We build transport equipment to order for small factories and warehouses. Customers who move totes between fixed roller conveyors by hand want a driverless vehicle with a powered roller deck that does it for them.

1. Carry one tote of up to 100 kg, 600 mm long and 300 mm wide. Take it from, and hand it to, a station at either end of the vehicle, with roller tops at 820 ±3 mm and at least 10 m/min.
2. Any one roller carries 500 N. Whatever keeps the tote aboard withstands 1,500 N from a tote that arrives unslowed.
3. Follow the 30 mm magnetic tape and floor tags that customers already have, at 40 m/min loaded, on indoor floors with slopes of 2° and unevenness of 8 mm.
4. No more than 1,000 mm long and 620 mm wide over everything. Turn round inside a 2.5 m square bay, with 0.5 m left free all round the vehicle's sweep.
5. Empty mass 160 kg, for customers' goods lifts.
6. 24 V supply, at most 120 W when travelling loaded. One charge lasts an 8 hour shift, under way 60% of the time and always loaded.
7. Batteries come out at one long side, with nothing over 15 kg to lift by hand.
8. Meet ISO 3691-4: the vehicle stops before it touches a person in its path. A 3,000 N blow on either end leaves the frame straight.
9. 120 vehicles a year, at a factory cost of no more than 14,000 euro.
10. We are a sheet-metal and machine-building shop. There is no money for press tools, and two fitters build each vehicle.

The designer's answer:

**What the loads come to**

I allow 180 kg for the empty vehicle, although the target is 160, so everything that drives and stops is sized for 280 kg. On the 2° slope that pulls with 280 × 9.81 × sin 2° = 96 N. A gentle start of 0.3 m/s² adds 84 N, and rolling at an assumed 1.5% adds 41 N. The wheels must push with about 220 N.

**Turning inside the bay**

A steered wheel at one end and a fixed axle 150 mm from the other is the simplest drive. On a 900 mm vehicle the far corner then sweeps a radius of √(750² + 275²) = 799 mm. With 0.5 m free all round that needs 2.6 m, and the bay has 2.5. Two separately driven wheels at mid-length turn the vehicle about its own centre. The sweep is 1,055 mm across, or 2,055 with the free space. Four swivel castors near the corners carry the rest.

**Keeping the drive wheels on the floor**

Six wheels on an uneven floor would at times leave rigidly mounted drive wheels in the air. Each gearmotor therefore sits on a 10 mm swing arm, hinged on a 16 mm pin in bronze bushes and pressed down by a spring. The spring gives 6.3 N/mm × 38 mm = 239 N. Acting 225 mm from the pivot, with the wheel at 150 mm, that is 359 N at the tyre. The drive's own weight brings it to about 450 N, to 590 N with the wheel 10 mm up and to 310 N with it 10 mm down. Two castors raised crosswise by 8 mm leave one wheel 13 mm low, so the spring's rod lets it drop 14, where 250 N remain. There 110 N of push needs a friction of 110 / (250 − 33) = 0.5, once the pull's own unloading is counted. Polyurethane on dry concrete should give that.

Each wheel needs 110 N × 0.075 m = 8.3 N m. A 200 W motor through 30:1 gives 0.637 × 30 × 0.88 = 16.8 N m. Its 3,000 rpm make 100 rpm at the 150 mm wheel, or 47 m/min. The gearbox output is rated for 1,200 N, twice the highest wheel load.

**Stopping short of people**

The spring-applied brakes give 0.5 N m × 30 / 0.075 m = 200 N a tyre. From 0.67 m/s the loaded vehicle stops in 156 mm, after about 100 mm while relay and brakes react. A bumper that gave way by 256 mm at both ends would leave less than 490 mm of the permitted length for the body, and the tote alone is 600. So a safety laser scanner at each end does the stopping, and a thin pressure edge backs it up in the last creep into a station.

Downhill, with brakes worn by 10%, braking falls to (360 − 96) / 280 = 0.94 m/s². Reaction, now with the scanner's 80 ms, 153, braking 236, measuring error 100 and toes 150 mm add up to 639 mm. In a dip, where the tyres may slip, it can take about 900, so the travel field is 1,000.

The scanner looks out through a slot round each end. It stands on a 5 mm beam that lies 2 mm behind the skirt and takes blows into the frame by two struts. A 3,000 N blow 230 mm off centre bends the beam at a strut with 375 N m, or 117 MPa in S235.

**Rollers and their one motor**

Eleven 40 mm rollers lie 76.2 mm apart, so a tote on the deck rests on at least seven. The outermost pitch is 66.7 mm, because at full pitch the end rollers would touch the end skin. A motor in each roller would mean eleven motors and their drivers. The cost aim decides for one 60 W gearmotor and loops of 06B chain from roller to roller, on 14-tooth twin sprockets. The rollers turn at 100 rpm, which is 12.6 m/min. Rolling at an assumed 5%, the slope and a 0.3 m/s² start take about 113 N × 0.02 m = 2.3 N m. The motor gives 4.8, which leaves half for the chains.

The worst place for 500 N is over the bearing at the sprocket end, 56 mm from the side plate. The shaft's 12 mm journal then sees 24 N m, or 144 MPa. On a middle roller the motor's chain, at rated torque, pulls down with 4.8 N m / 21.4 mm = 224 N more, which brings it to about 210 MPa, some half of what bright free-cutting bar bears.

The guide roofs the chains, but between the rollers fingers could reach them from the lane. So teeth on the guide come down to the height of the rollers' axes, and a notched sheet welded on the deck floor comes up to it. Both stay 3 mm clear of the rollers.

**Holding the tote**

A plate rises between the first and second roller at each end, 37 mm above the rollers when up and 8 below them when down. It is S355, 4 × 100 mm, welded into a bar on two 20 mm posts. A load of 1,500 N acts 35 mm above the bar and gives 197 MPa. The posts run in acetal sleeves, each held at two heights, so the screw actuator carries no side load.

**Energy and the drawer**

Two lead-acid blocks of 40 Ah would cost less, but at 12.8 kg each they would bring the vehicle to 164 kg, even with its aluminium shell. Two 12.8 V, 40 Ah lithium iron phosphate blocks weigh 5.3 kg each. They need a charger made for them, which ends at 29.2 V, and travel stops at 24.4 V. The blocks stand end to end in a drawer with 432 mm of travel, which brings the inner one clear of the side. The open drawer uses 76 of the 98 N m that the castors hold against tipping, and someone leaning on it would use up the rest, so two props drop beneath it. They end 19 mm above the floor: with only 4 mm they couldn't stand on an 8 mm rise, and the vehicle's own tilt takes some more.

**Frame, shell and process**

At 120 a year without press tools, nearly everything is laser-cut and folded sheet, sawn tube or turned bar. Folds keep simple inside radii, and holes that must line up are drilled or reamed after folding or welding. The frame is 30 × 30 × 2 mm tube on a 6 mm base plate, with windows to save mass. The 1.5 mm shell is of aluminium, some 15 kg lighter than in steel. It is welded separately and comes down over it with 3 mm of play a side, which packers then fill. Only the wheel tread is moulded, round its hub.

Motors, castors, slides, scanners, safety relay, drivers and switches are bought.

**Leads**

Control electronics sit behind one end door and power behind the other, joined by a duct along each side. The wheel motors' leads hang in a bow between swing arm and a lug under the base, so the arm moves freely.

**Building and servicing it**

The frame takes drives, castors, slides and electrical plates first. Then the shell is lowered on, and scanners and floor sensors go in from below. Drawer and doors follow. The deck is built aside, lowered on to four M12 rods and levelled; guides and control panel close the job.

**Check against the brief**

None of the changes still called for below is in the model yet, and all hold up its release.

1. Tote and station: met, where the station is as open as point 8 asks. The lane is 324 mm wide, with 686 between the stops. Roller tops are set at 817 mm, the low edge of the tolerance, and the rods raise them to 820. Speed is 12.6 m/min.
2. Roller and stop loads: met by calculation, about 210 and 197 MPa.
3. Speed: met, 47 m/min available. Unevenness: met by calculation, as the wheels can rise 10 mm for the 8 under them, and drop 14 where two castors raised crosswise ask for 13. Grip, above all at that drop, and tape following: to be tested.
4. Size: met, 900 mm long and 563 wide over the emergency buttons. Turning: met, 2,055 mm.
5. Mass: met by estimate, 149 kg, to be weighed. With lead-acid blocks and a steel shell it would be 179; lithium saves 15 kg and aluminium about 15 more, at a price. The shell is a third as stiff as in steel, so its flanks are to be tested.
6. Power: on the level an estimated 30 W at rest, 11 for brakes and sensors and 71 for travel at 280 kg make 112 W, to be tested; missed on a 2° slope, where the climb adds 96 N × 0.67 m/s = 64 W at the wheels. Even without losses, and at the estimated 149 kg, it needs 41 + 137 × 249 / 280 × 0.67 = 123 W. To the buyer: may it climb slower, or draw more? Running time: the mean is 30 + 0.6 × (11 + 71) + 2 for the deck = 81 W, and 85% of 25.6 V × 40 Ah, 870 Wh, lasts 870 / 81 = 10.7 hours; to be tested.
7. Batteries: met, 5.3 kg each.
8. Stopping short of people: met on paper in travel on an even floor, 639 of 1,000 mm. In a dip the tyres need a friction of 200 / (310 − 60) = 0.8 to brake as hard: to be tested. At 0.4 it stops downhill in about 900 mm, still within the field. Over castors raised crosswise one tyre bears 265 N and the other 400, together more than two at 310, so that distance holds there too. Missed beside the flanks in a turn. For the last 150 mm before a station the field stays on and reaches 320 mm, as in slow travel: measuring error and toes take 250, and at 0.05 m/s reaction and braking add 13. The station must then be open at the scanner's height, 93 mm above the floor, for 320 + 100 = 420 mm past the docked bumper, or the vehicle halts short of it. To the buyer: are the customers' stations that open? Conformity, and the data of the scanner ordered: to be tested. Blow: up to 230 mm off centre the beam holds in bending, at 117 of 235 MPa. The bumper reaches 275 mm, past the beam's end at 240; for a blow out there, the bumper's carrier and the beam's end are still to be worked out. The beam lies 10 mm below the bumper's middle, so its twist, the struts and the base plate are to be tested.
9. Cost: not costed, so the 14,000 euro aren't shown to suffice; bought parts, material and hours are to be added up before release, with the flank scanners below.
10. Tooling: met, no press tools, only a mould for the wheel tread. Labour: to be tested on the first build.

Some weak spots remain. The flanks are not watched, so the vehicle may turn only where 0.5 m is free. Corners sweep 252 mm past them, so each flank needs a safety scanner, its price to be worked out, and its view too, as the permitted width leaves only 35 mm a side outside the skin. Two more at 6 W would bring level travel from 112 to 124 W, so they may be fed only in slow turns; how long they take to start is to be checked. On the outer side of each end roller a gap of some 15 mm still lets a finger reach the chain from the vehicle's end; how to close it beside the guide's flare is to be worked out. A worn wheel means hoisting the vehicle, since the shell has no wheel hatch. Changing a scanner means first taking off the floor sensor behind it, and at the front the tag reader too. With the drawer open, the vehicle may lean about 5° before the props catch it, which is to be tested.

design.py (build123d, millimetres) builds the pieces and their assembly, and ends with product, the parts list, where each made piece names the folder of its shop programs. Its other words: bodies: what moves as one, the first standing still; joins: how the copies of a body hold; joints: a tree, each at 0 in the pose drawn; stops: copies that meet at the end of a range; couples: gears, screws, belts and cables; followers: pushed along until they touch; rolls: how it runs on the floor; springs: their two ends; cables: drawn only; order: each copy with the way it comes from, and how far; show: about six seconds of the product at work; along: threaded on before the wire is fixed; carries: the load of its use; yearly: how many are made in a year; spec: the ratings, loads, sizes and flows of such a product; drives: what moves each axis; tools: tool points with their payload. Part 1 of 5:

FILE: design.py
"""Tape-guided transfer AGV with a powered roller deck: 100 kg at 820 +-3 mm, 24 V, differential drive.

x runs along the vehicle, whose front is at -x; the control panel faces -y.
What stands at both ends is drawn for the front; the other one is the same, turned half round.
The two drives mirror each other, with both pivots toward the front.
"""
import math

from build123d import *


# ---------------------------------------------------------------- shell
END_X, SIDE_Y, HEIGHT, SKIRT_Z = 402.5, 275, 850, 20
SKIN, CORNER_R = 1.5, 30
INNER_X, INNER_Y, SEAM_Y = END_X - SKIN, SIDE_Y - SKIN, SIDE_Y - CORNER_R
RIM_Y = 238
NOTCH_Y, NOTCH_Z, NOTCH_R = 178, 756.5, 10
SLOT_X, SLOT_Z, SLOT_R = 334, (77, 128), 5
SLOT_CELL = (256, 105)
SLOT_SEAM_Z = 92
SLIT_X, SLIT_Y, SLIT_Z, SLIT_H = 343, 217.5, 181, 7
LIGHT_T = 6
SKIN_SCREW_Z, SKIN_HOLE = (271, 364, 601), 5.5
TENON_X, TENON_Z, TENON_W, TENON_T, TENON_PLAY = 180, 172, 60, 4, 0.3
SHELL_TAB, SHELL_TAB_HOLE = (72, 29), 13
BUTTON_X, BUTTON_Z = 316, 720
BUTTON_HOLE, BUTTON_KEY = 22.5, (3.4, 13)  # IEC 60947-5-1 panel hole with its key recess: 22.3 and 3.2 once coated
CUP_D, CUP_WALL, CUP_DEPTH, LEGEND_D, LEGEND_T = 76, 3, 30, 60, 1
PANEL, PANEL_Z, PANEL_T, PANEL_R, PANEL_GAP = (378, 278), 649.5, 3, 10, 0.8
PANEL_SCREW_X, PANEL_SCREW_Z, PANEL_HOLE = 180, (-130, 0, 130), 4.8
PANEL_STRIP, PANEL_STRIP_X, PANEL_PACKER = (40, 300, 4), 188, (20, 310)
SCREEN, SCREEN_Z, SCREEN_SCREWS = (126, 100), 700, (156, 86)
POCKET, POCKET_WALL, POCKET_DEPTH, POCKET_Z = 80, 3, 34, 569.5
STOP_CONTACTS, ISOLATOR_CONTACTS = (30, 40, 42), (54, 60, 52)
HATCH, HATCH_Z, HATCH_GAP = 212, 284.5, 1.5
HANDLE, HANDLE_DISH, HANDLE_SCREWS, HANDLE_Z = (114, 72), (92, 54), (100, 58), 307
DOOR, DOOR_Z, DOOR_GAP, DOOR_RETURN = (450, 288), 366, 1.6, 24
DOOR_Y, DOOR_ENDS = DOOR[0] / 2 - DOOR_GAP, (DOOR_Z - DOOR[1] / 2, DOOR_Z + DOOR[1] / 2)
HINGE_IN, HINGE_Y, HINGE_LUG, HINGE_HOLE = 12, DOOR_Y - 20, (22, 26, 5), 6.3
HINGE_X = END_X - HINGE_IN
LATCH_Y, LATCH_Z, LATCH_PIVOT, LATCH_BODY = -177, 365, 19, (22, 70, 20)
KEEPER_Y, KEEPER_L, CAM_PLAY = -230, 50, 0.8
DOCK_Y, DOCK_Z, DOCK_WINDOW, DOCK_SCREW_IN, DOCK_SCREW_PITCH = 121, 549.5, (17, 29), 21, 20
SCANNER_CUT_X, SCANNER_CUT, SCANNER_CUT_HOLES = 370, (44, 53), (22, 80)
SCANNER_BAY_W, SCANNER_BAY_R = 100, 3
SCANNER_X, SCANNER_W, SCANNER_H, SCANNER_CASE_H, SCANNER_FEET, SCANNER_TAP = SLOT_X, 80, 86, 38, (40, 60), 9
OPTICS_D, OPTICS_CAP, COVER_T, COVER_SCREWS = (52, 70), 6, 2, (68, 43)
SCANNER_PLUG_D, SCANNER_PLUG_Y, SCANNER_PLUG_Z = 16, 54, 17  # M12
SKIRT_WINDOW, SKIRT_WINDOW_Z = (38, 22), 57
BUMPER_Z, BUMPER_H, CARRIER_T, EDGE_T = 40.5, 24, 14, 33.5
BUMPER_SCREW_Y, BUMPER_LEAD_Y, BUMPER_LEAD_D = (-220, -80, 80, 220), 56, 10
ANTENNA_X, CHARGE_X, RELEASE_X, VENT, VENT_Z = 200, -120, -200, (80, 5), 470  # far side

# ---------------------------------------------------------------- frame
TUBE, TUBE_WALL, TUBE_R = 30, 2, 3
BASE_X, BASE_Z, BASE_T = 329, 136, 6
BASE_TOP, FRAME_TOP = BASE_Z + BASE_T, 645
SHELL_PLAY, POST_BEVEL, PACKER_END = 3, 30, 15  # the shell comes down with this play a side, and packers then fill it
BASE_Y = INNER_Y - SHELL_PLAY
POST_X, POST_Y = BASE_X - TUBE / 2, BASE_Y - TUBE / 2
RAIL_Y, RAIL_Z, LOW_Z, RIB_Y = POST_Y - TUBE, FRAME_TOP - TUBE / 2, BASE_TOP + TUBE / 2, 120
CROSS_X, LEVEL_Y, LEVEL_ROD = 266.7, 150, 180
CRUSH_D, CRUSH_WALL, CRUSH_HOLE = 18, 2, 18.1
CASTOR_X, CASTOR_Y, CASTOR_H, CASTOR_D, CASTOR_TRAIL, CASTOR_SCREWS = 280, 200, 100, 75, 25, (72, 48)
CASTOR_SEAT, CASTOR_SEAT_T, CASTOR_PLATE_T = (96, 90), 5, 4
WHEEL_OPENING, BASE_WINDOW_X, BASE_WINDOW_W, SIDE_WINDOW, SIDE_WINDOW_AT = (130, 50), (-140, 215), 190, (105, 80), (160, 190)
LEAD_X, LEAD_SLOT, HUB_SLOT = 304, (24, 70), (24, 196)
PILOT_Y, PILOT_D, PILOT_SEAT_D, PILOT_NOSE = 257, 12, 20, (5, 18)
BEAM_X, BEAM_Y, BEAM_Z, BEAM_T, BEAM_END_W, BEAM_SEAT = (2 - INNER_X, -337), 240, 28, 5, 20, (56, 76)
SCANNER_Z = BEAM_Z + BEAM_T
STRUT_Y, STRUT_FOOT, STRUT_TOE, STRUT_KNEE_Z, STRUT_TOP = 105, (-392, -305), 12, 70, 89
HANGER_X, HANGER_W, HANGER_T, HANGER_FOOT, HANGER_PITCH, HANGER_SCREW_X = (-260, 260, -180), 60, 3, 40, 36, 25
TAPE_Z, TAPE_H, TAPE_DEPTH = 30, 30, 25
TIE_LUG, TIE_X, TIE_Y, TIE_PITCH = (42, 13, 3), 236, 78, 12
CLAMP, CLAMP_PITCH, CLAMP_X, CLAMP_Y, BATTERY_LEAD_D = (12, 26, 8), 14, (110, 200), (120, -10), 6  # on the top rails, for the isolator's two leads

# ---------------------------------------------------------------- drive
TRACK, WHEEL_D, WHEEL_W, TREAD = 460, 150, 40, 8
AXLE_Z, WHEEL_Y = WHEEL_D / 2, TRACK / 2 - WHEEL_W / 2
AXLE_D, AXLE_KEY, HUB_L, HUB_DISH = 20, 6, 28, 110  # DIN 6885 key 6 x 6
WEB_HOLES, WEB_HOLE_D, WEB_HOLE_R, WEB_HOLE_START = 6, 25, 37, 30
WHEEL_RATIO, GEARBOX_L, MOTOR_L, BRAKE_L, ENCODER_L, MOTOR_SQUARE = 30, 72, 62, 30, 20, 80
SPIGOT_D, GEARBOX_SCREWS, LEAD_IN = 60, 64, 0.5
ARM_Y, ARM_T, ARM_HALF, ARM_TOP, ARM_NOSE, ARM_NOSE_Z = 194, 10, 48, 41, 98, (-25, 25)
PIVOT_X, PIVOT_Z, PIVOT_D, WHEEL_TRAVEL, WHEEL_DROP = -150, 45, 16, 10, 14  # a pull at the tyre changes its load by 45 / 150 of that pull
SWING = math.degrees(math.atan(WHEEL_TRAVEL / -PIVOT_X))
DROOP = math.degrees(math.atan(WHEEL_DROP / -PIVOT_X))  # two castors raised crosswise by 8 ask for 13 of drop
BOSS_D, BOSS_SHOULDER_D, BOSS_L, BOSS_SHOULDER_L = 32, 36, 50, 20
BUSH_D, BUSH_L, BUSH_FLANGE, BUSH_FLANGE_T, BUSH_PRESS = 20, 16, 28, 2, 0.04
BOSS_Y = ARM_Y - BOSS_SHOULDER_L
LUG_T, LUG_R, LUG_ROOT, LUG_PLAY = 8, 20, 70, 0.5
LUG_Y = (BOSS_Y - BUSH_FLANGE_T - LUG_PLAY - LUG_T, BOSS_Y + BOSS_L + BUSH_FLANGE_T + LUG_PLAY)
PIN_GRIP, PIN_PLAY, PIN_HEAD, PIN_TAIL = LUG_Y[1] + LUG_T - LUG_Y[0] + 0.8, 0.05, (22, 3), 5
CLIP_D, CLIP_T = 12, 1.3  # DIN 6799
SPRING_X, SPRING_Y, SPRING_D, SPRING_WIRE, SPRING_COILS, SPRING_FREE = 75, 168, 36, 3.5, 7, 106
SHELF_Z, SHELF_T, SHELF_W = 56, 6, 46
SEAT_D, SEAT_T, SEAT_SPIGOT, SEAT_PILOT, SEAT_BORE = 40, 3, (28, 8), (24, 5), 20
SPRING_Z = SHELF_Z + SHELF_T + SEAT_T
SPRING_L = BASE_Z - SEAT_T - SPRING_Z
SPRING_ROD, DROOP_WASHER, DROOP_NUT_H = 126, (30, 2.5), 13.5
DROOP_Z = (PIVOT_Z + (SHELF_Z - PIVOT_Z) / math.cos(math.radians(DROOP))
           - (SPRING_X - PIVOT_X + DROOP_WASHER[0] / 2) * math.tan(math.radians(DROOP)))
BUFFER_X, BUFFER_D, BUFFER_H = 78, 20, 20

# ---------------------------------------------------------------- battery drawer
BED_Z, BED_T, BED_H, BED_Y = BASE_TOP + TUBE, 3, 67, (-270, 210)
SLIDE, SLIDE_WEB, SLIDE_STAGE, SLIDE_Z = (12.7, 406, 35.3), 1.2, 216, 220  # 16 inch over-travel slide, two equal stages
SLIDE_ROOM, SLIDE_TAB = 13.25, (18, 12)  # the slide asks for 12.7 +0.8/-0: coated and folded, this is 13.1 +-0.3
SLIDE_FIXED, SLIDE_MOVING, SLIDE_ACCESS = (40, 200, 340), (80, 240, 380), 9
TRAY_Z, TRAY_W, TRAY_H, TRAY_T = BED_Z + BED_T + 6, 176, 90, 2
BED_W = TRAY_W + 2 * (SLIDE_ROOM + BED_T)
BATTERY, POLE_H = (165, 197, 170), 10  # 12 V 40 Ah block
BATTERY_PLAY, FOAM, FOAM_Z = (TRAY_W - BATTERY[0]) / 2 - TRAY_T, (50, 15), 227
BATTERY_Z, BATTERY_Y = TRAY_Z + TRAY_T, (-155, 51)
TRAY_END_Y = (BATTERY_Y[0] - BATTERY[1] / 2 - BATTERY_PLAY - TRAY_T, *[y + BATTERY[1] / 2 + BATTERY_PLAY for y in BATTERY_Y])
BACK_T = 4
TRAY_BACK = TRAY_END_Y[-1] + BACK_T
STRAP_W, STRAP_SCREW_Z = 30, 255
MAGNET_D, MAGNET_L, MAGNET_Z = 25, 35, 205
BACK_STOP_Y, BACK_STOP_H, BACK_STOP_T = TRAY_BACK + MAGNET_L, 90, 6
PLUG_AT, PLUG_SCREWS = (46, 245), 62  # beside what may drip through the deck's chain slot
BOLT_Y, BOLT_Z, BOLT_W, BOLT_T, BOLT_THROW, BOLT_PLAY = -212, 253, 12, 5, 16, 0.6
BOLT_TIP_X, BOLT_END_X, BOLT_SHANK_W, BOLT_RING, BOLT_RING_OFF = -TRAY_W / 2 - 2, 2 - INNER_X, 16, (34, 22), 6
BOLT_LUG_X, BOLT_LUG, BOLT_KEEPER = (-124, -240), (40, 26, 6), (14, 26, 6)
PROP_Y, PROP_Z, PROP_W, PROP_T, PROP_GAP = -80, 193, 16, 5, 19  # of the gap, 8 are for a rise in the floor, 2 for the slides' sag, the rest for the vehicle's tilt
PROP_HEEL, PROP_SOLE, PROP_RAMP_END = 13, 4, 25
PROP_PIN_D, PROP_HOLE, PROP_COLLAR, PROP_PLAY, PROP_CLIP, PROP_TAIL = 8, 8.1, (14, 1.5), 0.3, (6, 12, 0.7), 2.5  # DIN 6799
PROP_X, PROP_L = TRAY_W / 2 + PROP_COLLAR[1], PROP_Z - PROP_GAP
PROP_STOP, PROP_STOP_Z = (16, 7, PROP_Z - PROP_HEEL - BED_Z - BED_T), PROP_Z - 6

# ---------------------------------------------------------------- roller deck
TRANSFER_Z, ROLLER_D, ROLLER_WALL = 817, 40, 1.5  # the levelling rods set it to the station's height
ROLLER_Z, ROLLER_Y = TRANSFER_Z - ROLLER_D / 2, (-206, 172)
PITCH, CHAIN_ROLLER, TEETH, TOOTH_W, TIP_D, NECK_D = 9.525, 6.35, 14, 5.3, 46, 31  # ISO 606 chain 06B
RELIEF, RELIEF_D = 1.2, 37  # ISO 606 side relief, and where it starts: the tips find a chain that lies 1.4 off
CHAIN_PIN, CHAIN_W, LINK_EXTRA = 3.28, 13.5, 3.3  # over the pins, and what the connecting link adds on one side
PITCH_R = PITCH / 2 / math.sin(math.pi / TEETH)
SPAN, END_SPAN, DRIVE_SPAN = 8, 7, 12  # centre distances in chain pitches
ROLLER_X = [PITCH * (SPAN * i if abs(i) < 5 else math.copysign(4 * SPAN + END_SPAN, i)) for i in range(-5, 6)]
ROWS, HEAD_L, COLLAR_T = (13, 28), 37, 1.5  # the clips face away from each other; 1.5 is free beside each chain
TUBE_SEAT, PRESS_L, PRESS, SPIGOT_L, SPIGOT_NOSE_D = 37.5, 10, 0.06, 20, 36  # the bearing lies in the nose, beyond the press fit
BEARING, BEARING_SEAT, BEARING_STEP, CAP_T, CAP_BORE = (12, 28, 8), 27.99, 23, 3, 13  # 6001 C3 in an M7 seat
SHAFT_D, SHAFT_TAP, SHAFT_DRILL, JOURNAL_PLAY, END_PLAY = 14, 18, 22, 0.03, 0.25
BEARING_Y = (ROLLER_Y[0] + SPIGOT_L, ROLLER_Y[1] - SPIGOT_L)
SHOULDER_Y = (BEARING_Y[0] + END_PLAY, BEARING_Y[1] - END_PLAY)
FLOOR_X, FLOOR_Y, FLOOR_Z, FLOOR_T = 398, 234, 757, 3
FLOOR_TOP = FLOOR_Z + FLOOR_T
CHEEK_X, CHEEK_Y, CHEEK_T = FLOOR_X, 212, 3
CHEEK_SCREW_X, CHEEK_SCREW_Y, CHEEK_EDGE, TAB_W = (-360, -190, 0, 190, 360), 226, 841, 40
GUIDE_X, GUIDE_Y, GUIDE_BACK, GUIDE_DEPTH, GUIDE_T, GUIDE_FLARE = 397.5, 162, RIM_Y - 1, 29, 1.5, (38, 13)
GUIDE_SCREW_X, GUIDE_SCREW_Y, GUIDE_SLOT_Y, GUIDE_SLOT = [170 * i for i in range(-2, 3)], 225, 222, (18, 4.5)
GUIDE_SLIT_X, GUIDE_SLIT_Y, GUIDE_SLIT = (-270, -50, 50, 270), 173, (83, 1.5)
GUIDE_CORNER_R, GUIDE_END_Y = 4, 207  # how far the closed ends reach behind the skin
COMB_X, COMB_Y, COMB_R, GUIDE_TEETH_X = 388, 166, 23, 355  # comb and guide's teeth close the gaps between the rollers, 3 clear of these
LOAD_CELL_X, LOAD_CELL_Z, CELL_HOLE = (-CROSS_X, -SPAN * PITCH / 2, CROSS_X), 831.5, 12.5
LOAD_CELL_L, LOAD_CELL_LENS_Y, LOAD_CELL_WINDOW = 70, GUIDE_Y + 4, (36, 14)
DECK_MOTOR_X = -SPAN * PITCH / 2
DECK_MOTOR_Z = ROLLER_Z - math.sqrt((DRIVE_SPAN * PITCH) ** 2 - DECK_MOTOR_X ** 2)
MOUNT_Y, MOUNT_T, MOUNT_W, MOUNT_FOOT, MOUNT_DROP, MOUNT_SCREWS, MOUNT_ADJUST = 168, 4, 100, 50, 115, (24, 32), 6
DOWEL_D, DOWEL_L, DOWEL_PITCH, DOWEL_PLAY = 5, 8, 80, 0.05
DECK_MOTOR_SCREWS, PINION_BORE, PINION_KEY, PINION_Z = 66, 14, 5, (6, 33)  # DIN 6885 key 5 x 5
GEARHEAD_L, NUT_PLATE_T, NUT_PLATE_HOLE = 56, 5, 36
CHAIN_SLOT, CHAIN_SLOT_Y = (112, 40), 192
STOP_X, STOP_TOP, STOP_W, STOP_T, STOP_R, STOP_TRAVEL = 337, 832, 100, 4, 8, (-23, 22)
BAR_Z, BAR_L, BAR_W, BAR_T = 785, 290, 20, 8
STOP_POST_Y, STOP_POST_D, STOP_POST_L, STOP_HOLE, PILOT_PLAY = 128, 20, 95, 32.4, 0.4
SLEEVE_D, SLEEVE_FLANGE, SLEEVE_PCD, SLEEVE_PLAY = STOP_HOLE - PILOT_PLAY, (54, 7), 43, 0.2
STAY_T, STAY_R, STAY_L, STAY_TAIL = 3, 28, 78, 40
STAY_Z = FLOOR_Z - TUBE - STAY_T
SLEEVE_L = FLOOR_TOP - STAY_Z
ACTUATOR, ACTUATOR_SCREWS = (44, 160), 34

# ---------------------------------------------------------------- electrical plates
PLATE_T, PLATE_Y, PLATE_Z, PLATE_RETURN, PLATE_SCREW_Y = 2, 200, (BASE_TOP + 3, FRAME_TOP - 2), 26, 100
PLATE_X = CROSS_X + TUBE / 2 + PLATE_T
DUCT_X, DUCT_Z, DUCT_W, DUCT_WALLS, DUCT_T, DUCT_SCREW = 303, 396, 38, (50, 22), 1.5, (296, 438)
DIN_Z, DIN_L, DIN_SCREWS, MODULE_H = 455, 350, 334, 80  # EN 60715 rail 35 x 7.5
HUB, HUB_AT, HUB_SCREWS, HUB_PORT, HUB_PLUG = (30, 190, 22), ((-180, 322), (180, 322)), 178, 18, 10  # all within the door's opening
BOARD_PLUGS = {  # where each lead meets the board's edge
    "supply": (-80, 20), "battery": (-80, 0), "front bus": (-80, -20), "rear bus": (80, 28), "screen": (80, 0), "tags": (80, -28),
    "safety": (-35, 50), "radio": (25, 50), "sounder": (55, 50)}
DRIVER, DRIVER_AT, DRIVER_SCREWS = (76, 118, 34), ((-106, 301), (106, 301)), 138
ROLLER_DRIVER, ROLLER_DRIVER_AT, ROLLER_DRIVER_SCREWS = (96, 60, 34), (0, 301), 80
PLATE_SLOTS = ((78, 393), (78, 530), (-125, 530))
BOARD, BOARD_T, BOARD_AT, BOARD_LIFT, STANDOFF_D = (160, 100), 1.6, (0, 325), 8, 4.2
BOARD_HOLES = [(x, y) for x in (-75, 0, 75) for y in (-45, 45)]
CONTROL_MODULES = {  # place along the rail, width, depth
    "Battery guard": (-150, 23, 70), "Stabiliser": (-107, 55, 72), "Edge monitor": (-64, 23, 75), "Safety relay": (5, 112, 75),
    "Radio": (85, 35, 70), "Sounder": (130, 36, 60)}
POWER_MODULES = {
    "Safety terminals": (-137.5, 45, 55), "Brake relay": (-102.5, 23, 75), "Drive block": (-60, 60, 55), "Contactor": (-6.5, 45, 72),
    "Main block": (42, 50, 55), "Main fuse": (81.5, 27, 66), "Charge fuse": (109.5, 27, 66), "Logic breaker": (142, 36, 68)}
MODULES = {**CONTROL_MODULES, **POWER_MODULES}

# ---------------------------------------------------------------- standard sizes
COARSE = {3: 0.5, 4: 0.7, 5: 0.8, 6: 1, 8: 1.25, 10: 1.5, 12: 1.75}
CLEAR = {3: 3.4, 4: 4.5, 5: 5.5, 6: 6.6, 8: 9, 10: 11, 12: 13.5}
BUTTON_HEAD = {3: (5.7, 1.65, 2), 4: (7.6, 2.2, 2.5), 5: (9.5, 2.75, 3), 6: (10.5, 3.3, 4), 8: (14, 4.4, 5)}  # ISO 7380
CAP_HEAD = {3: (5.5, 3, 2.5), 4: (7, 4, 3), 5: (8.5, 5, 4), 8: (13, 8, 6)}  # ISO 4762
CLINCH = {3: (4.2, 6.3, 1.5), 4: (5.4, 7.9, 2), 5: (6.4, 8.7, 2), 6: (8.7, 11, 4)}  # self-clinching nuts: hole, body, height
RIVET_NUT = {4: (6, 10.5), 5: (7, 11.5)}  # rivet nuts: hole, length
SUNK_HEAD = 2.24  # ISO 10642, times the thread
NUT_M12, LONG_NUT_M12, WASHER_M12 = (18, 10.8), (19, 30), (13, 24, 2.5)
PX, NX, PY, NY, UP, DOWN = (1, 0, 0), (-1, 0, 0), (0, 1, 0), (0, -1, 0), (0, 0, 1), (0, 0, -1)
CUT = Mode.SUBTRACT
HALF_TURN = Rot(0, 0, 180)


# ================================================================ drawing aids
def grid(across, high, centre=(0, 0)):
    """The four corners of a rectangular hole pattern."""
    return [(centre[0] + i * across / 2, centre[1] + j * high / 2) for i in (-1, 1) for j in (-1, 1)]


def pair(pitch, centre=(0, 0), upright=False):
    return [(centre[0], centre[1] + s * pitch / 2) if upright else (centre[0] + s * pitch / 2, centre[1]) for s in (-1, 1)]


def ring(count, radius, centre=(0, 0), start=0):
    angles = [math.radians(start + 360 * i / count) for i in range(count)]
    return [(centre[0] + radius * math.cos(a), centre[1] + radius * math.sin(a)) for a in angles]


def block(x, y, z, mode=Mode.ADD):
    """A box over three ranges; a single number is a width about zero."""
    spans = [s if isinstance(s, tuple) else (-s / 2, s / 2) for s in (x, y, z)]
    with Locations(tuple((a + b) / 2 for a, b in spans)):
        Box(*(abs(b - a) for a, b in spans), mode=mode)


def rounds(d, span, points=((0, 0),), axis="Z", mode=Mode.ADD):
    """Cylinders over a span of one axis, at points given on the other two."""
    middle = sum(span) / 2
    spots = [{"X": (middle, a, b), "Y": (a, middle, b), "Z": (a, b, middle)}[axis] for a, b in points]
    with Locations(*spots):
        Cylinder(d / 2, abs(span[1] - span[0]), rotation={"X": (0, 90, 0), "Y": (90, 0, 0), "Z": (0, 0, 0)}[axis], mode=mode)


def holes(d, span, points=((0, 0),), axis="Z"):
    rounds(d, span, points, axis, CUT)


def folded(points, t, r):
    """The section of a folded sheet: one face runs through the points, the metal lies to its left, r is the inside radius."""
    corners = [Vector(*p) for p in points]
    ways = [(b - a).normalized() for a, b in zip(corners, corners[1:])]
    left = [Vector(-w.Y, w.X) for w in ways]
    edges = [Edge.make_line(p, p + n * t) for p, n in ((corners[0], left[0]), (corners[-1], left[-1]))]
    for side in (0, t):
        stops = [corners[0] + left[0] * side]
        for i, corner in enumerate(corners[1:-1]):
            turn = math.atan2(ways[i].cross(ways[i + 1]).Z, ways[i].dot(ways[i + 1]))
            back = (r + t if turn > 0 else r) * math.tan(abs(turn) / 2)
            stops += [corner - ways[i] * back + left[i] * side, corner + ways[i + 1] * back + left[i + 1] * side]
            edges.append(Edge.make_tangent_arc(stops[-2], ways[i], stops[-1]))
        stops.append(corners[-1] + left[-1] * side)
        edges += [Edge.make_line(a, b) for a, b in zip(stops[::2], stops[1::2]) if (b - a).length > 1e-6]
    return Face(Wire.combine(edges)[0])


def half_section(points):
    """The face to revolve about z, from (diameter, z) points."""
    return Face(Wire.make_polygon([(d / 2, 0, z) for d, z in points]))


def hexagon(flats, span, mode=Mode.ADD):
    with BuildSketch(Plane.XY.offset(span[0])) as outline:
        RegularPolygon(flats / 2, 6, major_radius=False)
    extrude(outline.sketch, amount=span[1] - span[0], mode=mode)


def slab(width, height, radius, span, points=((0, 0),), mode=Mode.ADD):
    """A rectangle with round corners, over a span of z."""
    with BuildSketch(Plane.XY.offset(span[0])) as outline:
        with Locations(*points):
            RectangleRounded(width, height, radius)
    extrude(outline.sketch, amount=span[1] - span[0], mode=mode)


def box_section(size=TUBE, wall=TUBE_WALL, radius=TUBE_R):
    with BuildSketch() as section:
        RectangleRounded(size, size, radius)
        RectangleRounded(size - 2 * wall, size - 2 * wall, radius - wall, mode=CUT)
    return section.sketch


def button_hole():
    """The key recess, at the top, keeps a switch from turning."""
    with BuildSketch() as hole:
        Circle(BUTTON_HOLE / 2)
        Rectangle(*BUTTON_KEY, align=(Align.CENTER, Align.MIN))
    return hole.sketch


def inner_plan():
    """The room inside the shell, seen from above."""
    with BuildSketch() as plan:
        RectangleRounded(2 * INNER_X, 2 * INNER_Y, CORNER_R - SKIN)
    return plan.sketch


# ================================================================ shell: 1.5 mm aluminium, TIG welded, ground flush, powder coated
def side_skin():
    """What both sides share: the round corners, scanner slots, light slits, button cup, screw holes and the slots for two tabs."""
    with BuildPart() as skin:
        plan = folded([(-END_X, -SEAM_Y), (-END_X, -SIDE_Y), (END_X, -SIDE_Y), (END_X, -SEAM_Y)], SKIN, CORNER_R - SKIN)
        extrude(Pos(0, 0, SKIRT_Z) * plan, amount=HEIGHT - SKIRT_Z, dir=UP)
        with BuildSketch(Plane.XZ):
            with Locations(*pair(2 * SLOT_X + 100, (0, sum(SLOT_Z) / 2))):
                RectangleRounded(100, SLOT_Z[1] - SLOT_Z[0], SLOT_R)
            with Locations(*pair(2 * SLIT_X + 100, (0, SLIT_Z))):
                SlotOverall(100, SLIT_H)
            with Locations((-BUTTON_X, BUTTON_Z)):
                Circle(CUP_D / 2 - CUP_WALL)
            with Locations(*[p for z in SKIN_SCREW_Z for p in pair(2 * POST_X, (0, z))]):
                Circle(SKIN_HOLE / 2)
            with Locations(*pair(2 * TENON_X, (0, TENON_Z + TENON_T / 2))):
                Rectangle(TENON_W + TENON_PLAY, TENON_T + TENON_PLAY)
        extrude(amount=SIDE_Y, mode=CUT)
    return skin.part


def make_panel_side_skin():
    with BuildPart() as skin:
        add(side_skin())
        with BuildSketch(Plane.XZ):
            with Locations((0, PANEL_Z)):
                RectangleRounded(PANEL[0] + 2 * PANEL_GAP, PANEL[1] + 2 * PANEL_GAP, PANEL_R + PANEL_GAP)
            with Locations((0, HATCH_Z)):
                RectangleRounded(HATCH, HATCH, 1)
            with Locations((BUTTON_X, BUTTON_Z)):
                add(button_hole())
        extrude(amount=SIDE_Y, mode=CUT)
    return skin.part


def make_far_side_skin():
    with BuildPart() as skin:
        add(side_skin())
        with BuildSketch(Plane.XZ):
            with Locations((0, VENT_Z)):
                with GridLocations(VENT[0] + 15, 3 * VENT[1], 2, 6):  # battery vents
                    SlotOverall(*VENT)
            with Locations((ANTENNA_X, BUTTON_Z)):
                Circle(CELL_HOLE / 2)
            with Locations((CHARGE_X, BUTTON_Z), (RELEASE_X, BUTTON_Z)):
                add(button_hole())
        extrude(amount=SIDE_Y, mode=CUT)
    return skin.part


def make_shell_tab():
    """Welded from inside; its tenon shows as a fine seam in the skin. The shell stands on four, over the frame's pilots. y = 0 is the skin's inside."""
    with BuildPart() as tab:
        with BuildSketch() as outline:
            Rectangle(*SHELL_TAB, align=(Align.CENTER, Align.MIN))
            fillet(outline.vertices().group_by(Axis.Y)[-1], 8)
            Rectangle(TENON_W, SKIN, align=(Align.CENTER, Align.MAX))
            with Locations((0, INNER_Y - PILOT_Y)):
                Circle(SHELL_TAB_HOLE / 2, mode=CUT)
        extrude(amount=TENON_T)
    return tab.part


def make_skin_packer():
    """A comb that is pushed between post and skin over the three started screws"""
    with BuildPart() as packer:
        with BuildSketch():
            with Locations((0, SKIN_SCREW_Z[0] - PACKER_END)):
                RectangleRounded(TUBE, SKIN_SCREW_Z[-1] - SKIN_SCREW_Z[0] + 2 * PACKER_END, 2, align=(Align.CENTER, Align.MIN))
            with Locations(*[(TUBE / 2, z) for z in SKIN_SCREW_Z]):
                SlotCenterToCenter(TUBE, CLEAR[4], mode=CUT)
        extrude(amount=SHELL_PLAY / 2, both=True)
    return packer.part


DOCK_SCREWS = grid(2 * (DOCK_Y - DOCK_SCREW_IN), DOCK_SCREW_PITCH, (0, DOCK_Z))


def make_end_skin():
    with BuildPart() as skin:
        with BuildSketch(Plane.YZ) as face:
            with Locations((0, SLOT_Z[1])):
                Rectangle(2 * SEAM_Y, HEIGHT - SLOT_Z[1], align=(Align.CENTER, Align.MIN))
            with Locations((0, HEIGHT)):
                RectangleRounded(2 * NOTCH_Y, 2 * (HEIGHT - NOTCH_Z), 1, mode=CUT)
            fillet(face.vertices().group_by(Axis.Y)[-1].sort_by(Axis.X)[1:3], NOTCH_R)
            with Locations((0, DOOR_Z)):
                RectangleRounded(*DOOR, 1, mode=CUT)
            with Locations(*pair(2 * SLIT_Y + 100, (0, SLIT_Z))):
                SlotOverall(100, SLIT_H, mode=CUT)
            with Locations(*pair(2 * DOCK_Y, (0, DOCK_Z))):
                RectangleRounded(*DOCK_WINDOW, 1, mode=CUT)
            with Locations(*DOCK_SCREWS):
                Circle(CLEAR[3] / 2, mode=CUT)
        extrude(amount=SKIN)
    return skin.part


def make_skirt():
    with BuildPart() as skirt:
        with BuildSketch(Plane.YZ):
            with Locations((0, SKIRT_Z)):
                Rectangle(2 * SEAM_Y, SLOT_Z[0] - SKIRT_Z, align=(Align.CENTER, Align.MIN))
            with Locations((0, SKIRT_WINDOW_Z)):
                RectangleRounded(*SKIRT_WINDOW, 2, mode=CUT)
            with Locations(*[(y, BUMPER_Z) for y in BUMPER_SCREW_Y]):
                Circle(CLEAR[5] / 2, mode=CUT)
            with Locations((BUMPER_LEAD_Y, BUMPER_Z)):
                Circle(BUMPER_LEAD_D / 2, mode=CUT)
        extrude(amount=SKIN)
    return skirt.part


def slot_lining(*points, bay):
    """One of the two angles that line the scanner slot; they meet in a seam along its back. The scanner's bay reaches that far forward, through the fold."""
    with BuildPart() as lining:
        extrude(Plane.XZ * folded(points, SKIN, SLOT_R), amount=INNER_Y, both=True)
        extrude(inner_plan(), amount=HEIGHT, mode=Mode.INTERSECT)
        slab(2 * bay, SCANNER_BAY_W, SCANNER_BAY_R, (SKIRT_Z, BASE_Z), [(-SLOT_X, 0)], CUT)
    return lining.part


def make_slot_roof():
    with BuildPart() as roof:
        add(slot_lining((-INNER_X, SLOT_Z[1]), (-SLOT_X, SLOT_Z[1]), (-SLOT_X, SLOT_SEAM_Z), bay=SLOT_R + SKIN + SCANNER_BAY_R))
        holes(CELL_HOLE, (-SLOT_X, SKIN - SLOT_X), pair(2 * SLOT_CELL[0], (0, SLOT_CELL[1])), "X")
    return roof.part


def make_slot_floor():
    low = SLOT_Z[0]
    with BuildPart() as floor:
        add(slot_lining((-SLOT_X, SLOT_SEAM_Z), (-SLOT_X, low), (-INNER_X, low), bay=SCANNER_CUT_X - SCANNER_CUT[0] / 2 - SLOT_X))
        slab(*SCANNER_CUT, 1, (low - SKIN, low), [(-SCANNER_CUT_X, 0)], CUT)
        block((-SCANNER_CUT_X, -SLOT_X), SCANNER_CUT[1], (low - SKIN, low), CUT)  # the cut-out opens into the bay
        holes(CLEAR[3], (low - SKIN, low), grid(*SCANNER_CUT_HOLES, (-SCANNER_CUT_X, 0)))
    return floor.part


def make_rim():
    with BuildPart() as rim:
        extrude(inner_plan(), amount=SKIN)
        block(2 * END_X, (-RIM_Y, SIDE_Y), (0, SKIN), CUT)
    return rim.part


def make_button_cup():
    with BuildPart() as cup:
        with BuildSketch():
            Circle(CUP_D / 2)
            Circle(CUP_D / 2 - CUP_WALL, mode=CUT)
        extrude(amount=CUP_DEPTH)
    return cup.part


def make_cup_floor():
    with BuildPart() as floor:
        with BuildSketch():
            Circle(CUP_D / 2 - 1)
            add(button_hole(), mode=CUT)
        extrude(amount=SKIN)
    return floor.part


PANEL_STRIP_HOLES = [(PANEL_SCREW_X - PANEL_STRIP_X, z) for z in PANEL_SCREW_Z]
PANEL_SCREWS = [(s * PANEL_SCREW_X, z) for s in (-1, 1) for z in PANEL_SCREW_Z]


def make_panel_strip():
    with BuildPart() as strip:
        with BuildSketch():
            RectangleRounded(*PANEL_STRIP[:2], 3)
            with Locations(*PANEL_STRIP_HOLES):
                Circle(4 / 2, mode=CUT)
        extrude(amount=PANEL_STRIP[2])
    return strip.part


def make_panel_packer():  # sets the strip back, so that the thicker panel lies flush
    with BuildPart() as packer:
        slab(*PANEL_PACKER, 2, (0, PANEL_T - SKIN))
    return packer.part


def make_control_panel():
    with BuildPart() as panel:
        with BuildSketch():
            RectangleRounded(*PANEL, PANEL_R)
            with Locations((0, SCREEN_Z - PANEL_Z)):
                RectangleRounded(*SCREEN, 4, mode=CUT)
                with Locations(*grid(*SCREEN_SCREWS)):
                    Circle(CLEAR[3] / 2, mode=CUT)
            with Locations((0, POCKET_Z - PANEL_Z)):
                RectangleRounded(POCKET - 2 * POCKET_WALL, POCKET - 2 * POCKET_WALL, 1.5, mode=CUT)
        extrude(amount=PANEL_T)
        with Locations(*[(x, y, PANEL_T) for x, y in PANEL_SCREWS]):
            CounterSinkHole(PANEL_HOLE / 2, 4 * SUNK_HEAD / 2, counter_sink_angle=90)
    return panel.part


def make_switch_pocket():
    with BuildPart() as pocket:
        extrude(box_section(POCKET, POCKET_WALL, 1.5 * POCKET_WALL), amount=POCKET_DEPTH)
    return pocket.part


def make_pocket_floor():
    with BuildPart() as floor:
        with BuildSketch():
            RectangleRounded(POCKET - 2, POCKET - 2, 4)
            add(button_hole(), mode=CUT)
        extrude(amount=SKIN)
    return floor.part


def make_door():
    """A pan with returns at top and bottom, which take the hinge pins."""
    low, high = DOOR_ENDS[0] + DOOR_GAP, DOOR_ENDS[1] - DOOR_GAP
    with BuildPart() as door:
        section = folded([(DOOR_RETURN, high), (0, high), (0, low), (DOOR_RETURN, low)], SKIN, SKIN)
        extrude(Plane.XZ * section, amount=DOOR_Y, both=True)
        holes(HINGE_HOLE, DOOR_ENDS, [(HINGE_IN, HINGE_Y)])
        with BuildSketch(Plane.YZ):
            with Locations((LATCH_Y, LATCH_Z)):
                RectangleRounded(LATCH_BODY[0] + 0.6, LATCH_BODY[1] + 0.6, 5)
        extrude(amount=SKIN, mode=CUT)
    return door.part


def make_hinge_lug():
    depth, width, t = HINGE_LUG
    with BuildPart() as lug:
        with BuildSketch() as outline:
            with Locations((SKIN - HINGE_IN, 0)):
                Rectangle(depth, width, align=(Align.MIN, Align.CENTER))
            fillet(outline.vertices().group_by(Axis.X)[-1], 6)
            Circle(5 / 2, mode=CUT)
        extrude(amount=t)
    return lug.part


def make_latch_keeper():  # the door shuts against its front, the cam turns behind its back
    with BuildPart() as keeper:
        extrude(box_section(), amount=KEEPER_L / 2, both=True)
    return keeper.part


def make_light_guide():
    """Fills the slit round one corner; the origin is the middle of the corner's radius, the diagonal face takes the lamp."""
    along_side, along_end = END_X - CORNER_R - SLIT_X - SLIT_H / 2, SEAM_Y - SLIT_Y - SLIT_H / 2
    inside, back, ear = CORNER_R - SKIN, CORNER_R - 8, 10
    with BuildPart() as guide:
        with BuildSketch():
            with BuildLine():
                Polyline((0, CORNER_R), (-along_side, CORNER_R), (-along_side, inside), (-along_side - ear, inside),
                         (-along_side - ear, back), (-8, back), (back, -8), (back, -along_end - ear),
                         (inside, -along_end - ear), (inside, -along_end), (CORNER_R, -along_end), (CORNER_R, 0))
                RadiusArc((CORNER_R, 0), (0, CORNER_R), -CORNER_R)
            make_face()
        extrude(amount=LIGHT_T / 2, both=True)
    return guide.part


def make_bumper_carrier():
    with BuildPart() as carrier:
        block((-CARRIER_T, 0), 2 * SIDE_Y, BUMPER_H)
        holes(CLEAR[5], (-CARRIER_T, 0), [(y, 0) for y in BUMPER_SCREW_Y], "X")
        holes(BUMPER_LEAD_D, (-CARRIER_T, 0), [(BUMPER_LEAD_Y, 0)], "X")
    return carrier.part


# ================================================================ frame: MIG welded, powder coated
def twice(points):
    """The points, and the same turned half round."""
    return [*points, *[(-x, -y) for x, y in points]]


HANGER_SCREWS = [p for x in HANGER_X for p in pair(HANGER_PITCH, (x - math.copysign(HANGER_SCREW_X, x), 0), upright=True)]
BUFFERS, SPRING_RODS = pair(2 * ARM_Y + ARM_T, (BUFFER_X, 0), upright=True), pair(2 * SPRING_Y, (SPRING_X, 0), upright=True)
PILOTS = grid(2 * TENON_X, 2 * PILOT_Y)
SCANNER_SCREWS = grid(*SCANNER_FEET, (-SCANNER_X, 0))


def make_base_plate():
    with BuildPart() as base:
        with BuildSketch():
            RectangleRounded(2 * BASE_X, 2 * BASE_Y, TUBE_R)
            with Locations(*pair(TRACK, upright=True)):
                RectangleRounded(*WHEEL_OPENING, 8, mode=CUT)
            with Locations(*pair(2 * LEAD_X)):
                SlotOverall(HUB_SLOT[1], HUB_SLOT[0], rotation=90, mode=CUT)
            with Locations((sum(BASE_WINDOW_X) / 2, 0)):  # three windows lighten the plate
                RectangleRounded(BASE_WINDOW_X[1] - BASE_WINDOW_X[0], BASE_WINDOW_W, 20, mode=CUT)
            with Locations(*pair(2 * SIDE_WINDOW_AT[1], (SIDE_WINDOW_AT[0], 0), upright=True)):
                RectangleRounded(*SIDE_WINDOW, 20, mode=CUT)
        extrude(amount=BASE_T)
        holes(PILOT_D + 0.2, (0, BASE_T), PILOTS)
        holes(10, (0, BASE_T), SPRING_RODS)
        holes(6, (0, BASE_T), BUFFERS)
        holes(5, (0, BASE_T), HANGER_SCREWS)
    return base.part


def make_castor_seat():
    half, high = CASTOR_SEAT[1] / 2, BASE_Z - CASTOR_H
    with BuildPart() as seat:
        section = folded([(-half, high), (-half, 0), (half, 0), (half, high)], CASTOR_SEAT_T, CASTOR_SEAT_T)
        extrude(Plane.YZ * section, amount=CASTOR_SEAT[0] / 2, both=True)
        holes(CLEAR[8], (0, CASTOR_SEAT_T), grid(*CASTOR_SCREWS))
    return seat.part


PILOT_SEAT_Z = TENON_Z - BASE_TOP
PILOT_TOP = PILOT_SEAT_Z + PILOT_NOSE[1]
PILOT_FOOT = [(PILOT_D - 1, 1 - BASE_T), (PILOT_D, 1.5 - BASE_T), (PILOT_D, 0), (PILOT_SEAT_D, 0)]
PILOT_HEAD = [(PILOT_SEAT_D, PILOT_SEAT_Z), (PILOT_D, PILOT_SEAT_Z), (PILOT_D, PILOT_SEAT_Z + TENON_T), (PILOT_NOSE[0], PILOT_TOP)]


def make_shell_pilot():
    """Its cone draws a tab of the shell into place, and its shoulder sets the shell's height."""
    with BuildPart() as pilot:
        revolve(half_section([(0, 1 - BASE_T), *PILOT_FOOT, *PILOT_HEAD, (0, PILOT_TOP)]), Axis.Z)
    return pilot.part


def make_bumper_beam():
    """Lies 2 behind the skirt, and takes a blow on the bumper into the frame; the scanner stands on the seat at its back."""
    nose, back = BEAM_X
    half = [(nose, BEAM_Y), (nose + BEAM_END_W, BEAM_Y), (back, STRUT_Y + 10)]
    with BuildPart() as beam:
        with BuildSketch() as outline:
            Polygon(*[(x, -y) for x, y in half], *reversed(half), align=None)
            fillet(outline.vertices(), 4)
            with Locations((-SCANNER_X, 0)):
                RectangleRounded(*BEAM_SEAT, 4)
            fillet(outline.vertices().sort_by_distance((back, 0, 0))[:2], 4)
        extrude(amount=BEAM_T)
        holes(CLEAR[5], (0, BEAM_T), SCANNER_SCREWS)
    return beam.part


def make_bumper_strut():
    """Reaches from the base plate, under the scanner slot, to the beam; y is the height above the floor."""
    (toe, heel), sole = STRUT_FOOT, BEAM_Z + BEAM_T
    with BuildPart() as strut:
        with BuildSketch() as outline:
            Polygon((toe, sole), (heel, sole), (STRUT_TOP - BASE_X, BASE_Z), (-BASE_X, BASE_Z), (-BASE_X, STRUT_KNEE_Z), (toe, sole + STRUT_TOE), align=None)
            fillet(outline.vertices().filter_by_position(Axis.Y, sole + 1, STRUT_KNEE_Z + 1), 6)
        extrude(amount=BEAM_T / 2, both=True)
    return strut.part


def make_pivot_lug():
    rise = BASE_Z - PIVOT_Z
    with BuildPart() as lug:
        with BuildSketch():
            with BuildLine():
                Polyline((-LUG_R, 0), (-LUG_ROOT / 2, rise), (LUG_ROOT / 2, rise), (LUG_R, 0))
                ThreePointArc((LUG_R, 0), (0, -LUG_R), (-LUG_R, 0))
            make_face()
            Circle(PIVOT_D / 2, mode=CUT)
        extrude(amount=LUG_T)
    return lug.part

def make_tie_lug():
    """The three leads of a wheel motor are tied under it, which keeps their bow off the floor."""
    length, high, t = TIE_LUG
    with BuildPart() as lug:
        with BuildSketch():
            RectangleRounded(length, high, 1)
            with GridLocations(TIE_PITCH, 0, 3, 1):
                Circle(5 / 2, mode=CUT)
        extrude(amount=t)
    return lug.part


POST_L, RAIL_L, CROSS_RAIL_L, RIB_L = FRAME_TOP - BASE_TOP, 2 * BASE_X, 2 * RAIL_Y - TUBE, 2 * CROSS_X - TUBE
LOW_TUBE_L, MEMBER_L, RIB_VENT, RIB_VENTS = 2 * BASE_Y - 20, 2 * FLOOR_Y - 14, 5, pair(RIB_L - 100)
POST_MIDDLE = POST_L - TUBE / 2 * math.tan(math.radians(POST_BEVEL))


def make_post():
    """Its top slopes outward, and leads the shell on."""
    with BuildPart() as post:
        extrude(box_section(), amount=POST_L + 1)
        split(bisect_by=Plane.XY.offset(POST_MIDDLE).rotated((POST_BEVEL, 0, 0)), keep=Keep.BOTTOM)
        holes(RIVET_NUT[4][0], (-TUBE / 2, 0), [(0, z - BASE_TOP) for z in SKIN_SCREW_Z], "Y")
    return post.part


def make_long_rail():
    """One piece serves both sides; the lead clamps sit on the panel's side."""
    with BuildPart() as rail:
        extrude(Plane.YZ * box_section(), amount=RAIL_L / 2, both=True)
        holes(RIVET_NUT[4][0], (0, TUBE / 2), [(x, 0) for x in CLAMP_X], "Y")
    return rail.part


def make_rib():
    with BuildPart() as rib:
        extrude(Plane.YZ * box_section(), amount=RIB_L / 2, both=True)
        holes(RIB_VENT, (0, TUBE / 2), RIB_VENTS)
    return rib.part


def make_low_cross_tube():
    with BuildPart() as tube:
        extrude(Plane.XZ * box_section(), amount=LOW_TUBE_L / 2, both=True)
        holes(RIVET_NUT[5][0], (-TUBE / 2, 0), pair(2 * PLATE_SCREW_Y), "X")
    return tube.part


def make_cross_rail():
    """One piece serves both ends; the lead clamps sit on the rear one."""
    with BuildPart() as rail:
        extrude(Plane.XZ * box_section(), amount=CROSS_RAIL_L / 2, both=True)
        holes(RIVET_NUT[4][0], (0, TUBE / 2), [(y, 0) for y in CLAMP_Y], "X")
        holes(RIVET_NUT[5][0], (-TUBE / 2, 0), pair(2 * PLATE_SCREW_Y), "X")
        holes(CRUSH_HOLE, (-TUBE / 2, TUBE / 2), pair(2 * LEVEL_Y, upright=True))
    return rail.part


def make_crush_sleeve():
    """Welded through a cross tube and dressed flush, it takes the clamping force of the levelling nuts."""
    with BuildPart() as sleeve:
        with BuildSketch():
            Circle(CRUSH_D / 2)
            Circle(CRUSH_D / 2 - CRUSH_WALL, mode=CUT)
        extrude(amount=TUBE)
    return sleeve.part


def make_sensor_hanger():
    """Aluminium, so that it leaves the tape's field alone; the slots set the sensor's height."""
    drop = BASE_Z - TAPE_Z - 2
    with BuildPart() as hanger:
        section = folded([(HANGER_FOOT, 0), (0, 0), (0, -drop)], HANGER_T, HANGER_T + 1)
        extrude(Plane.XZ * section, amount=HANGER_W / 2, both=True)
        holes(CLEAR[5], (-HANGER_T, 0), pair(HANGER_PITCH, (HANGER_SCREW_X, 0), upright=True))
        with BuildSketch(Plane.YZ):
            with Locations(*pair(HANGER_PITCH, (0, TAPE_Z + TAPE_H / 2 - BASE_Z))):
                SlotOverall(14, CLEAR[4], rotation=90)
        extrude(amount=HANGER_T, mode=CUT)
    return hanger.part


# ================================================================ drive and suspension
def make_swing_arm():
    """The origin is the wheel's axis, y runs down. The seat has a lead-in on both faces, so one arm serves both sides.

    Its back lies low: the nose meets the buffer at 3.8 degrees, and squeezes it by 9 before steel could meet the base plate.
    """
    low, high = ARM_NOSE_Z
    eye, drop = BOSS_D / 2 + 8, AXLE_Z - PIVOT_Z
    with BuildPart() as arm:
        with BuildSketch() as outline:
            with BuildLine():
                Polyline((PIVOT_X, drop - eye), (-ARM_HALF, -ARM_TOP), (ARM_TOP, -ARM_TOP), (ARM_HALF + 10, -high), (ARM_NOSE, -high),
                         (ARM_NOSE, -low), (ARM_HALF - 6, ARM_HALF), (-ARM_HALF, ARM_HALF), (PIVOT_X, drop + eye))
                ThreePointArc((PIVOT_X, drop + eye), (PIVOT_X - eye, drop), (PIVOT_X, drop - eye))
            make_face()
            fillet(outline.vertices().filter_by_position(Axis.X, -ARM_HALF - 1, ARM_NOSE + 1), 4)
            Circle(SPIGOT_D / 2, mode=CUT)
            with Locations((PIVOT_X, drop)):
                Circle(BOSS_D / 2 + 0.1, mode=CUT)
            with Locations(*grid(GEARBOX_SCREWS, GEARBOX_SCREWS)):
                Circle(CLEAR[6] / 2, mode=CUT)
        extrude(amount=ARM_T)
        chamfer(arm.edges().filter_by(GeomType.CIRCLE).filter_by(lambda e: abs(e.radius - SPIGOT_D / 2) < 0.01), LEAD_IN)
    return arm.part


BOSS_OUTSIDE = [(BOSS_SHOULDER_D - 1, 0), (BOSS_SHOULDER_D, 0.5), (BOSS_SHOULDER_D, BOSS_SHOULDER_L), (BOSS_D, BOSS_SHOULDER_L),
                (BOSS_D, BOSS_L - 1), (BOSS_D - 2, BOSS_L)]


def make_pivot_boss():
    with BuildPart() as boss:
        revolve(half_section([*BOSS_OUTSIDE, (BUSH_D + 1, BOSS_L), (BUSH_D, BOSS_L - 0.5), (BUSH_D, 0.5), (BUSH_D + 1, 0)]), Axis.Z)
    return boss.part


BUSH_SEAT, BUSH_BORE = BUSH_D + BUSH_PRESS, PIVOT_D + BUSH_PRESS  # ISO 4379: the bore is E6, and closes to H8 as the bush is pressed in
BUSH_OUTSIDE = [(BUSH_FLANGE, 0), (BUSH_FLANGE, BUSH_FLANGE_T), (BUSH_SEAT, BUSH_FLANGE_T), (BUSH_SEAT, BUSH_L - 0.5), (BUSH_SEAT - 1, BUSH_L)]


def make_pivot_bush():
    with BuildPart() as bush:
        revolve(half_section([*BUSH_OUTSIDE, (BUSH_BORE, BUSH_L), (BUSH_BORE, 0.5), (BUSH_BORE + 1, 0)]), Axis.Z)
    return bush.part


PIN_D, PIN_L, PIN_GROOVE = PIVOT_D - PIN_PLAY, PIN_GRIP + PIN_TAIL, (PIN_GRIP, PIN_GRIP + CLIP_T + 0.1)
PIN_OUTSIDE = [(PIN_HEAD[0] - 1, -PIN_HEAD[1]), (PIN_HEAD[0], 0.5 - PIN_HEAD[1]), (PIN_HEAD[0], 0), (PIN_D, 0), (PIN_D, PIN_L - 1), (PIN_D - 2, PIN_L)]


def make_pivot_pin():
    with BuildPart() as pin:
        revolve(half_section([(0, -PIN_HEAD[1]), *PIN_OUTSIDE, (0, PIN_L)]), Axis.Z)
        holes(PIVOT_D, PIN_GROOVE)
        rounds(CLIP_D, PIN_GROOVE)
    return pin.part


def make_spring_shelf():
    with BuildPart() as shelf:
        with BuildSketch() as outline:
            with Locations((0, ARM_Y - SPRING_Y)):
                Rectangle(SHELF_W - 4, ARM_Y - SPRING_Y + SHELF_W / 2, align=(Align.CENTER, Align.MAX))
            fillet(outline.vertices().group_by(Axis.Y)[0], 12)
            Circle(SEAT_PILOT[0] / 2 + 0.15, mode=CUT)
        extrude(amount=SHELF_T)
    return shelf.part


SEAT_TOP = SEAT_T + SEAT_SPIGOT[1]
SEAT_OUTSIDE = [(SEAT_D, 0), (SEAT_D, SEAT_T), (SEAT_SPIGOT[0], SEAT_T), (SEAT_SPIGOT[0], SEAT_TOP - 1), (SEAT_SPIGOT[0] - 2, SEAT_TOP)]
SEAT_PILOT_OUTSIDE = [(SEAT_PILOT[0] - 1, -SEAT_PILOT[1]), (SEAT_PILOT[0], 0.5 - SEAT_PILOT[1]), (SEAT_PILOT[0], 0)]


def make_lower_spring_seat():
    """Its bore clears the spring's rod until the buffer is fully squeezed."""
    with BuildPart() as seat:
        revolve(half_section([*SEAT_PILOT_OUTSIDE, *SEAT_OUTSIDE, (SEAT_BORE, SEAT_TOP), (SEAT_BORE, -SEAT_PILOT[1])]), Axis.Z)
    return seat.part


def make_upper_spring_seat():
    """Tapped M10: it is also the nut that locks the spring's rod in the base."""
    with BuildPart() as seat:
        revolve(half_section([*SEAT_OUTSIDE, (10, SEAT_TOP), (10, 0)]), Axis.Z)
    return seat.part


def make_wheel_spring():
    """6.3 N/mm, pressed 38: with the drive's own weight, 450 N on the wheel (250 to 590 over its travel). The empty vehicle leaves 560 N to the castors."""
    with BuildPart() as spring:
        rounds(SPRING_D, (0, SPRING_L))
        holes(SPRING_D - 2 * SPRING_WIRE, (0, SPRING_L))
    return spring.part


HUB_D = WHEEL_D - 2 * TREAD
HUB_INSIDE = [(HUB_DISH + 2, WHEEL_W), (HUB_DISH, WHEEL_W - 1), (HUB_DISH, HUB_L), (AXLE_D, HUB_L), (AXLE_D, 1), (AXLE_D + 2, 0)]
AXLE_KEYWAY, PINION_KEYWAY = AXLE_D / 2 + 2.8, PINION_BORE / 2 + 2.3


def make_wheel_hub():
    with BuildPart() as hub:
        revolve(half_section([(HUB_D, 0), (HUB_D, WHEEL_W), *HUB_INSIDE]), Axis.Z)
        holes(WEB_HOLE_D, (0, HUB_L), ring(WEB_HOLES, WEB_HOLE_R, start=WEB_HOLE_START))
        block((0, AXLE_KEYWAY), AXLE_KEY, (0, HUB_L), CUT)
    return hub.part


def make_wheel_tread():
    """93 Shore A polyurethane, bonded on the hub in the mould."""
    with BuildPart() as tread:
        revolve(half_section([(HUB_D, 0), (WHEEL_D - 5, 0), (WHEEL_D - 1, 2), (WHEEL_D, WHEEL_W / 2),
                              (WHEEL_D - 1, WHEEL_W - 2), (WHEEL_D - 5, WHEEL_W), (HUB_D, WHEEL_W)]), Axis.Z)
    return tread.part


# ================================================================ battery drawer
def slide_holes(along, floor):
    """Where holes of the slides fall on a wall whose foot is at that height."""
    return [(BED_Y[0] + y, SLIDE_Z - floor) for y in along]


def make_drawer_bed():
    half = BED_W / 2
    with BuildPart() as bed:
        section = folded([(-half, BED_H), (-half, 0), (half, 0), (half, BED_H)], BED_T, BED_T)
        extrude(Plane.XZ.offset(-BED_Y[0]) * section, amount=BED_Y[1] - BED_Y[0], dir=PY)
        slab(70, 190, 10, (0, BED_T), mode=CUT)
        holes(CLINCH[4][0], (-half, half), slide_holes(SLIDE_FIXED, BED_Z), "X")
        holes(SLIDE_ACCESS, (-half, half), slide_holes(SLIDE_MOVING, BED_Z), "X")
    return bed.part
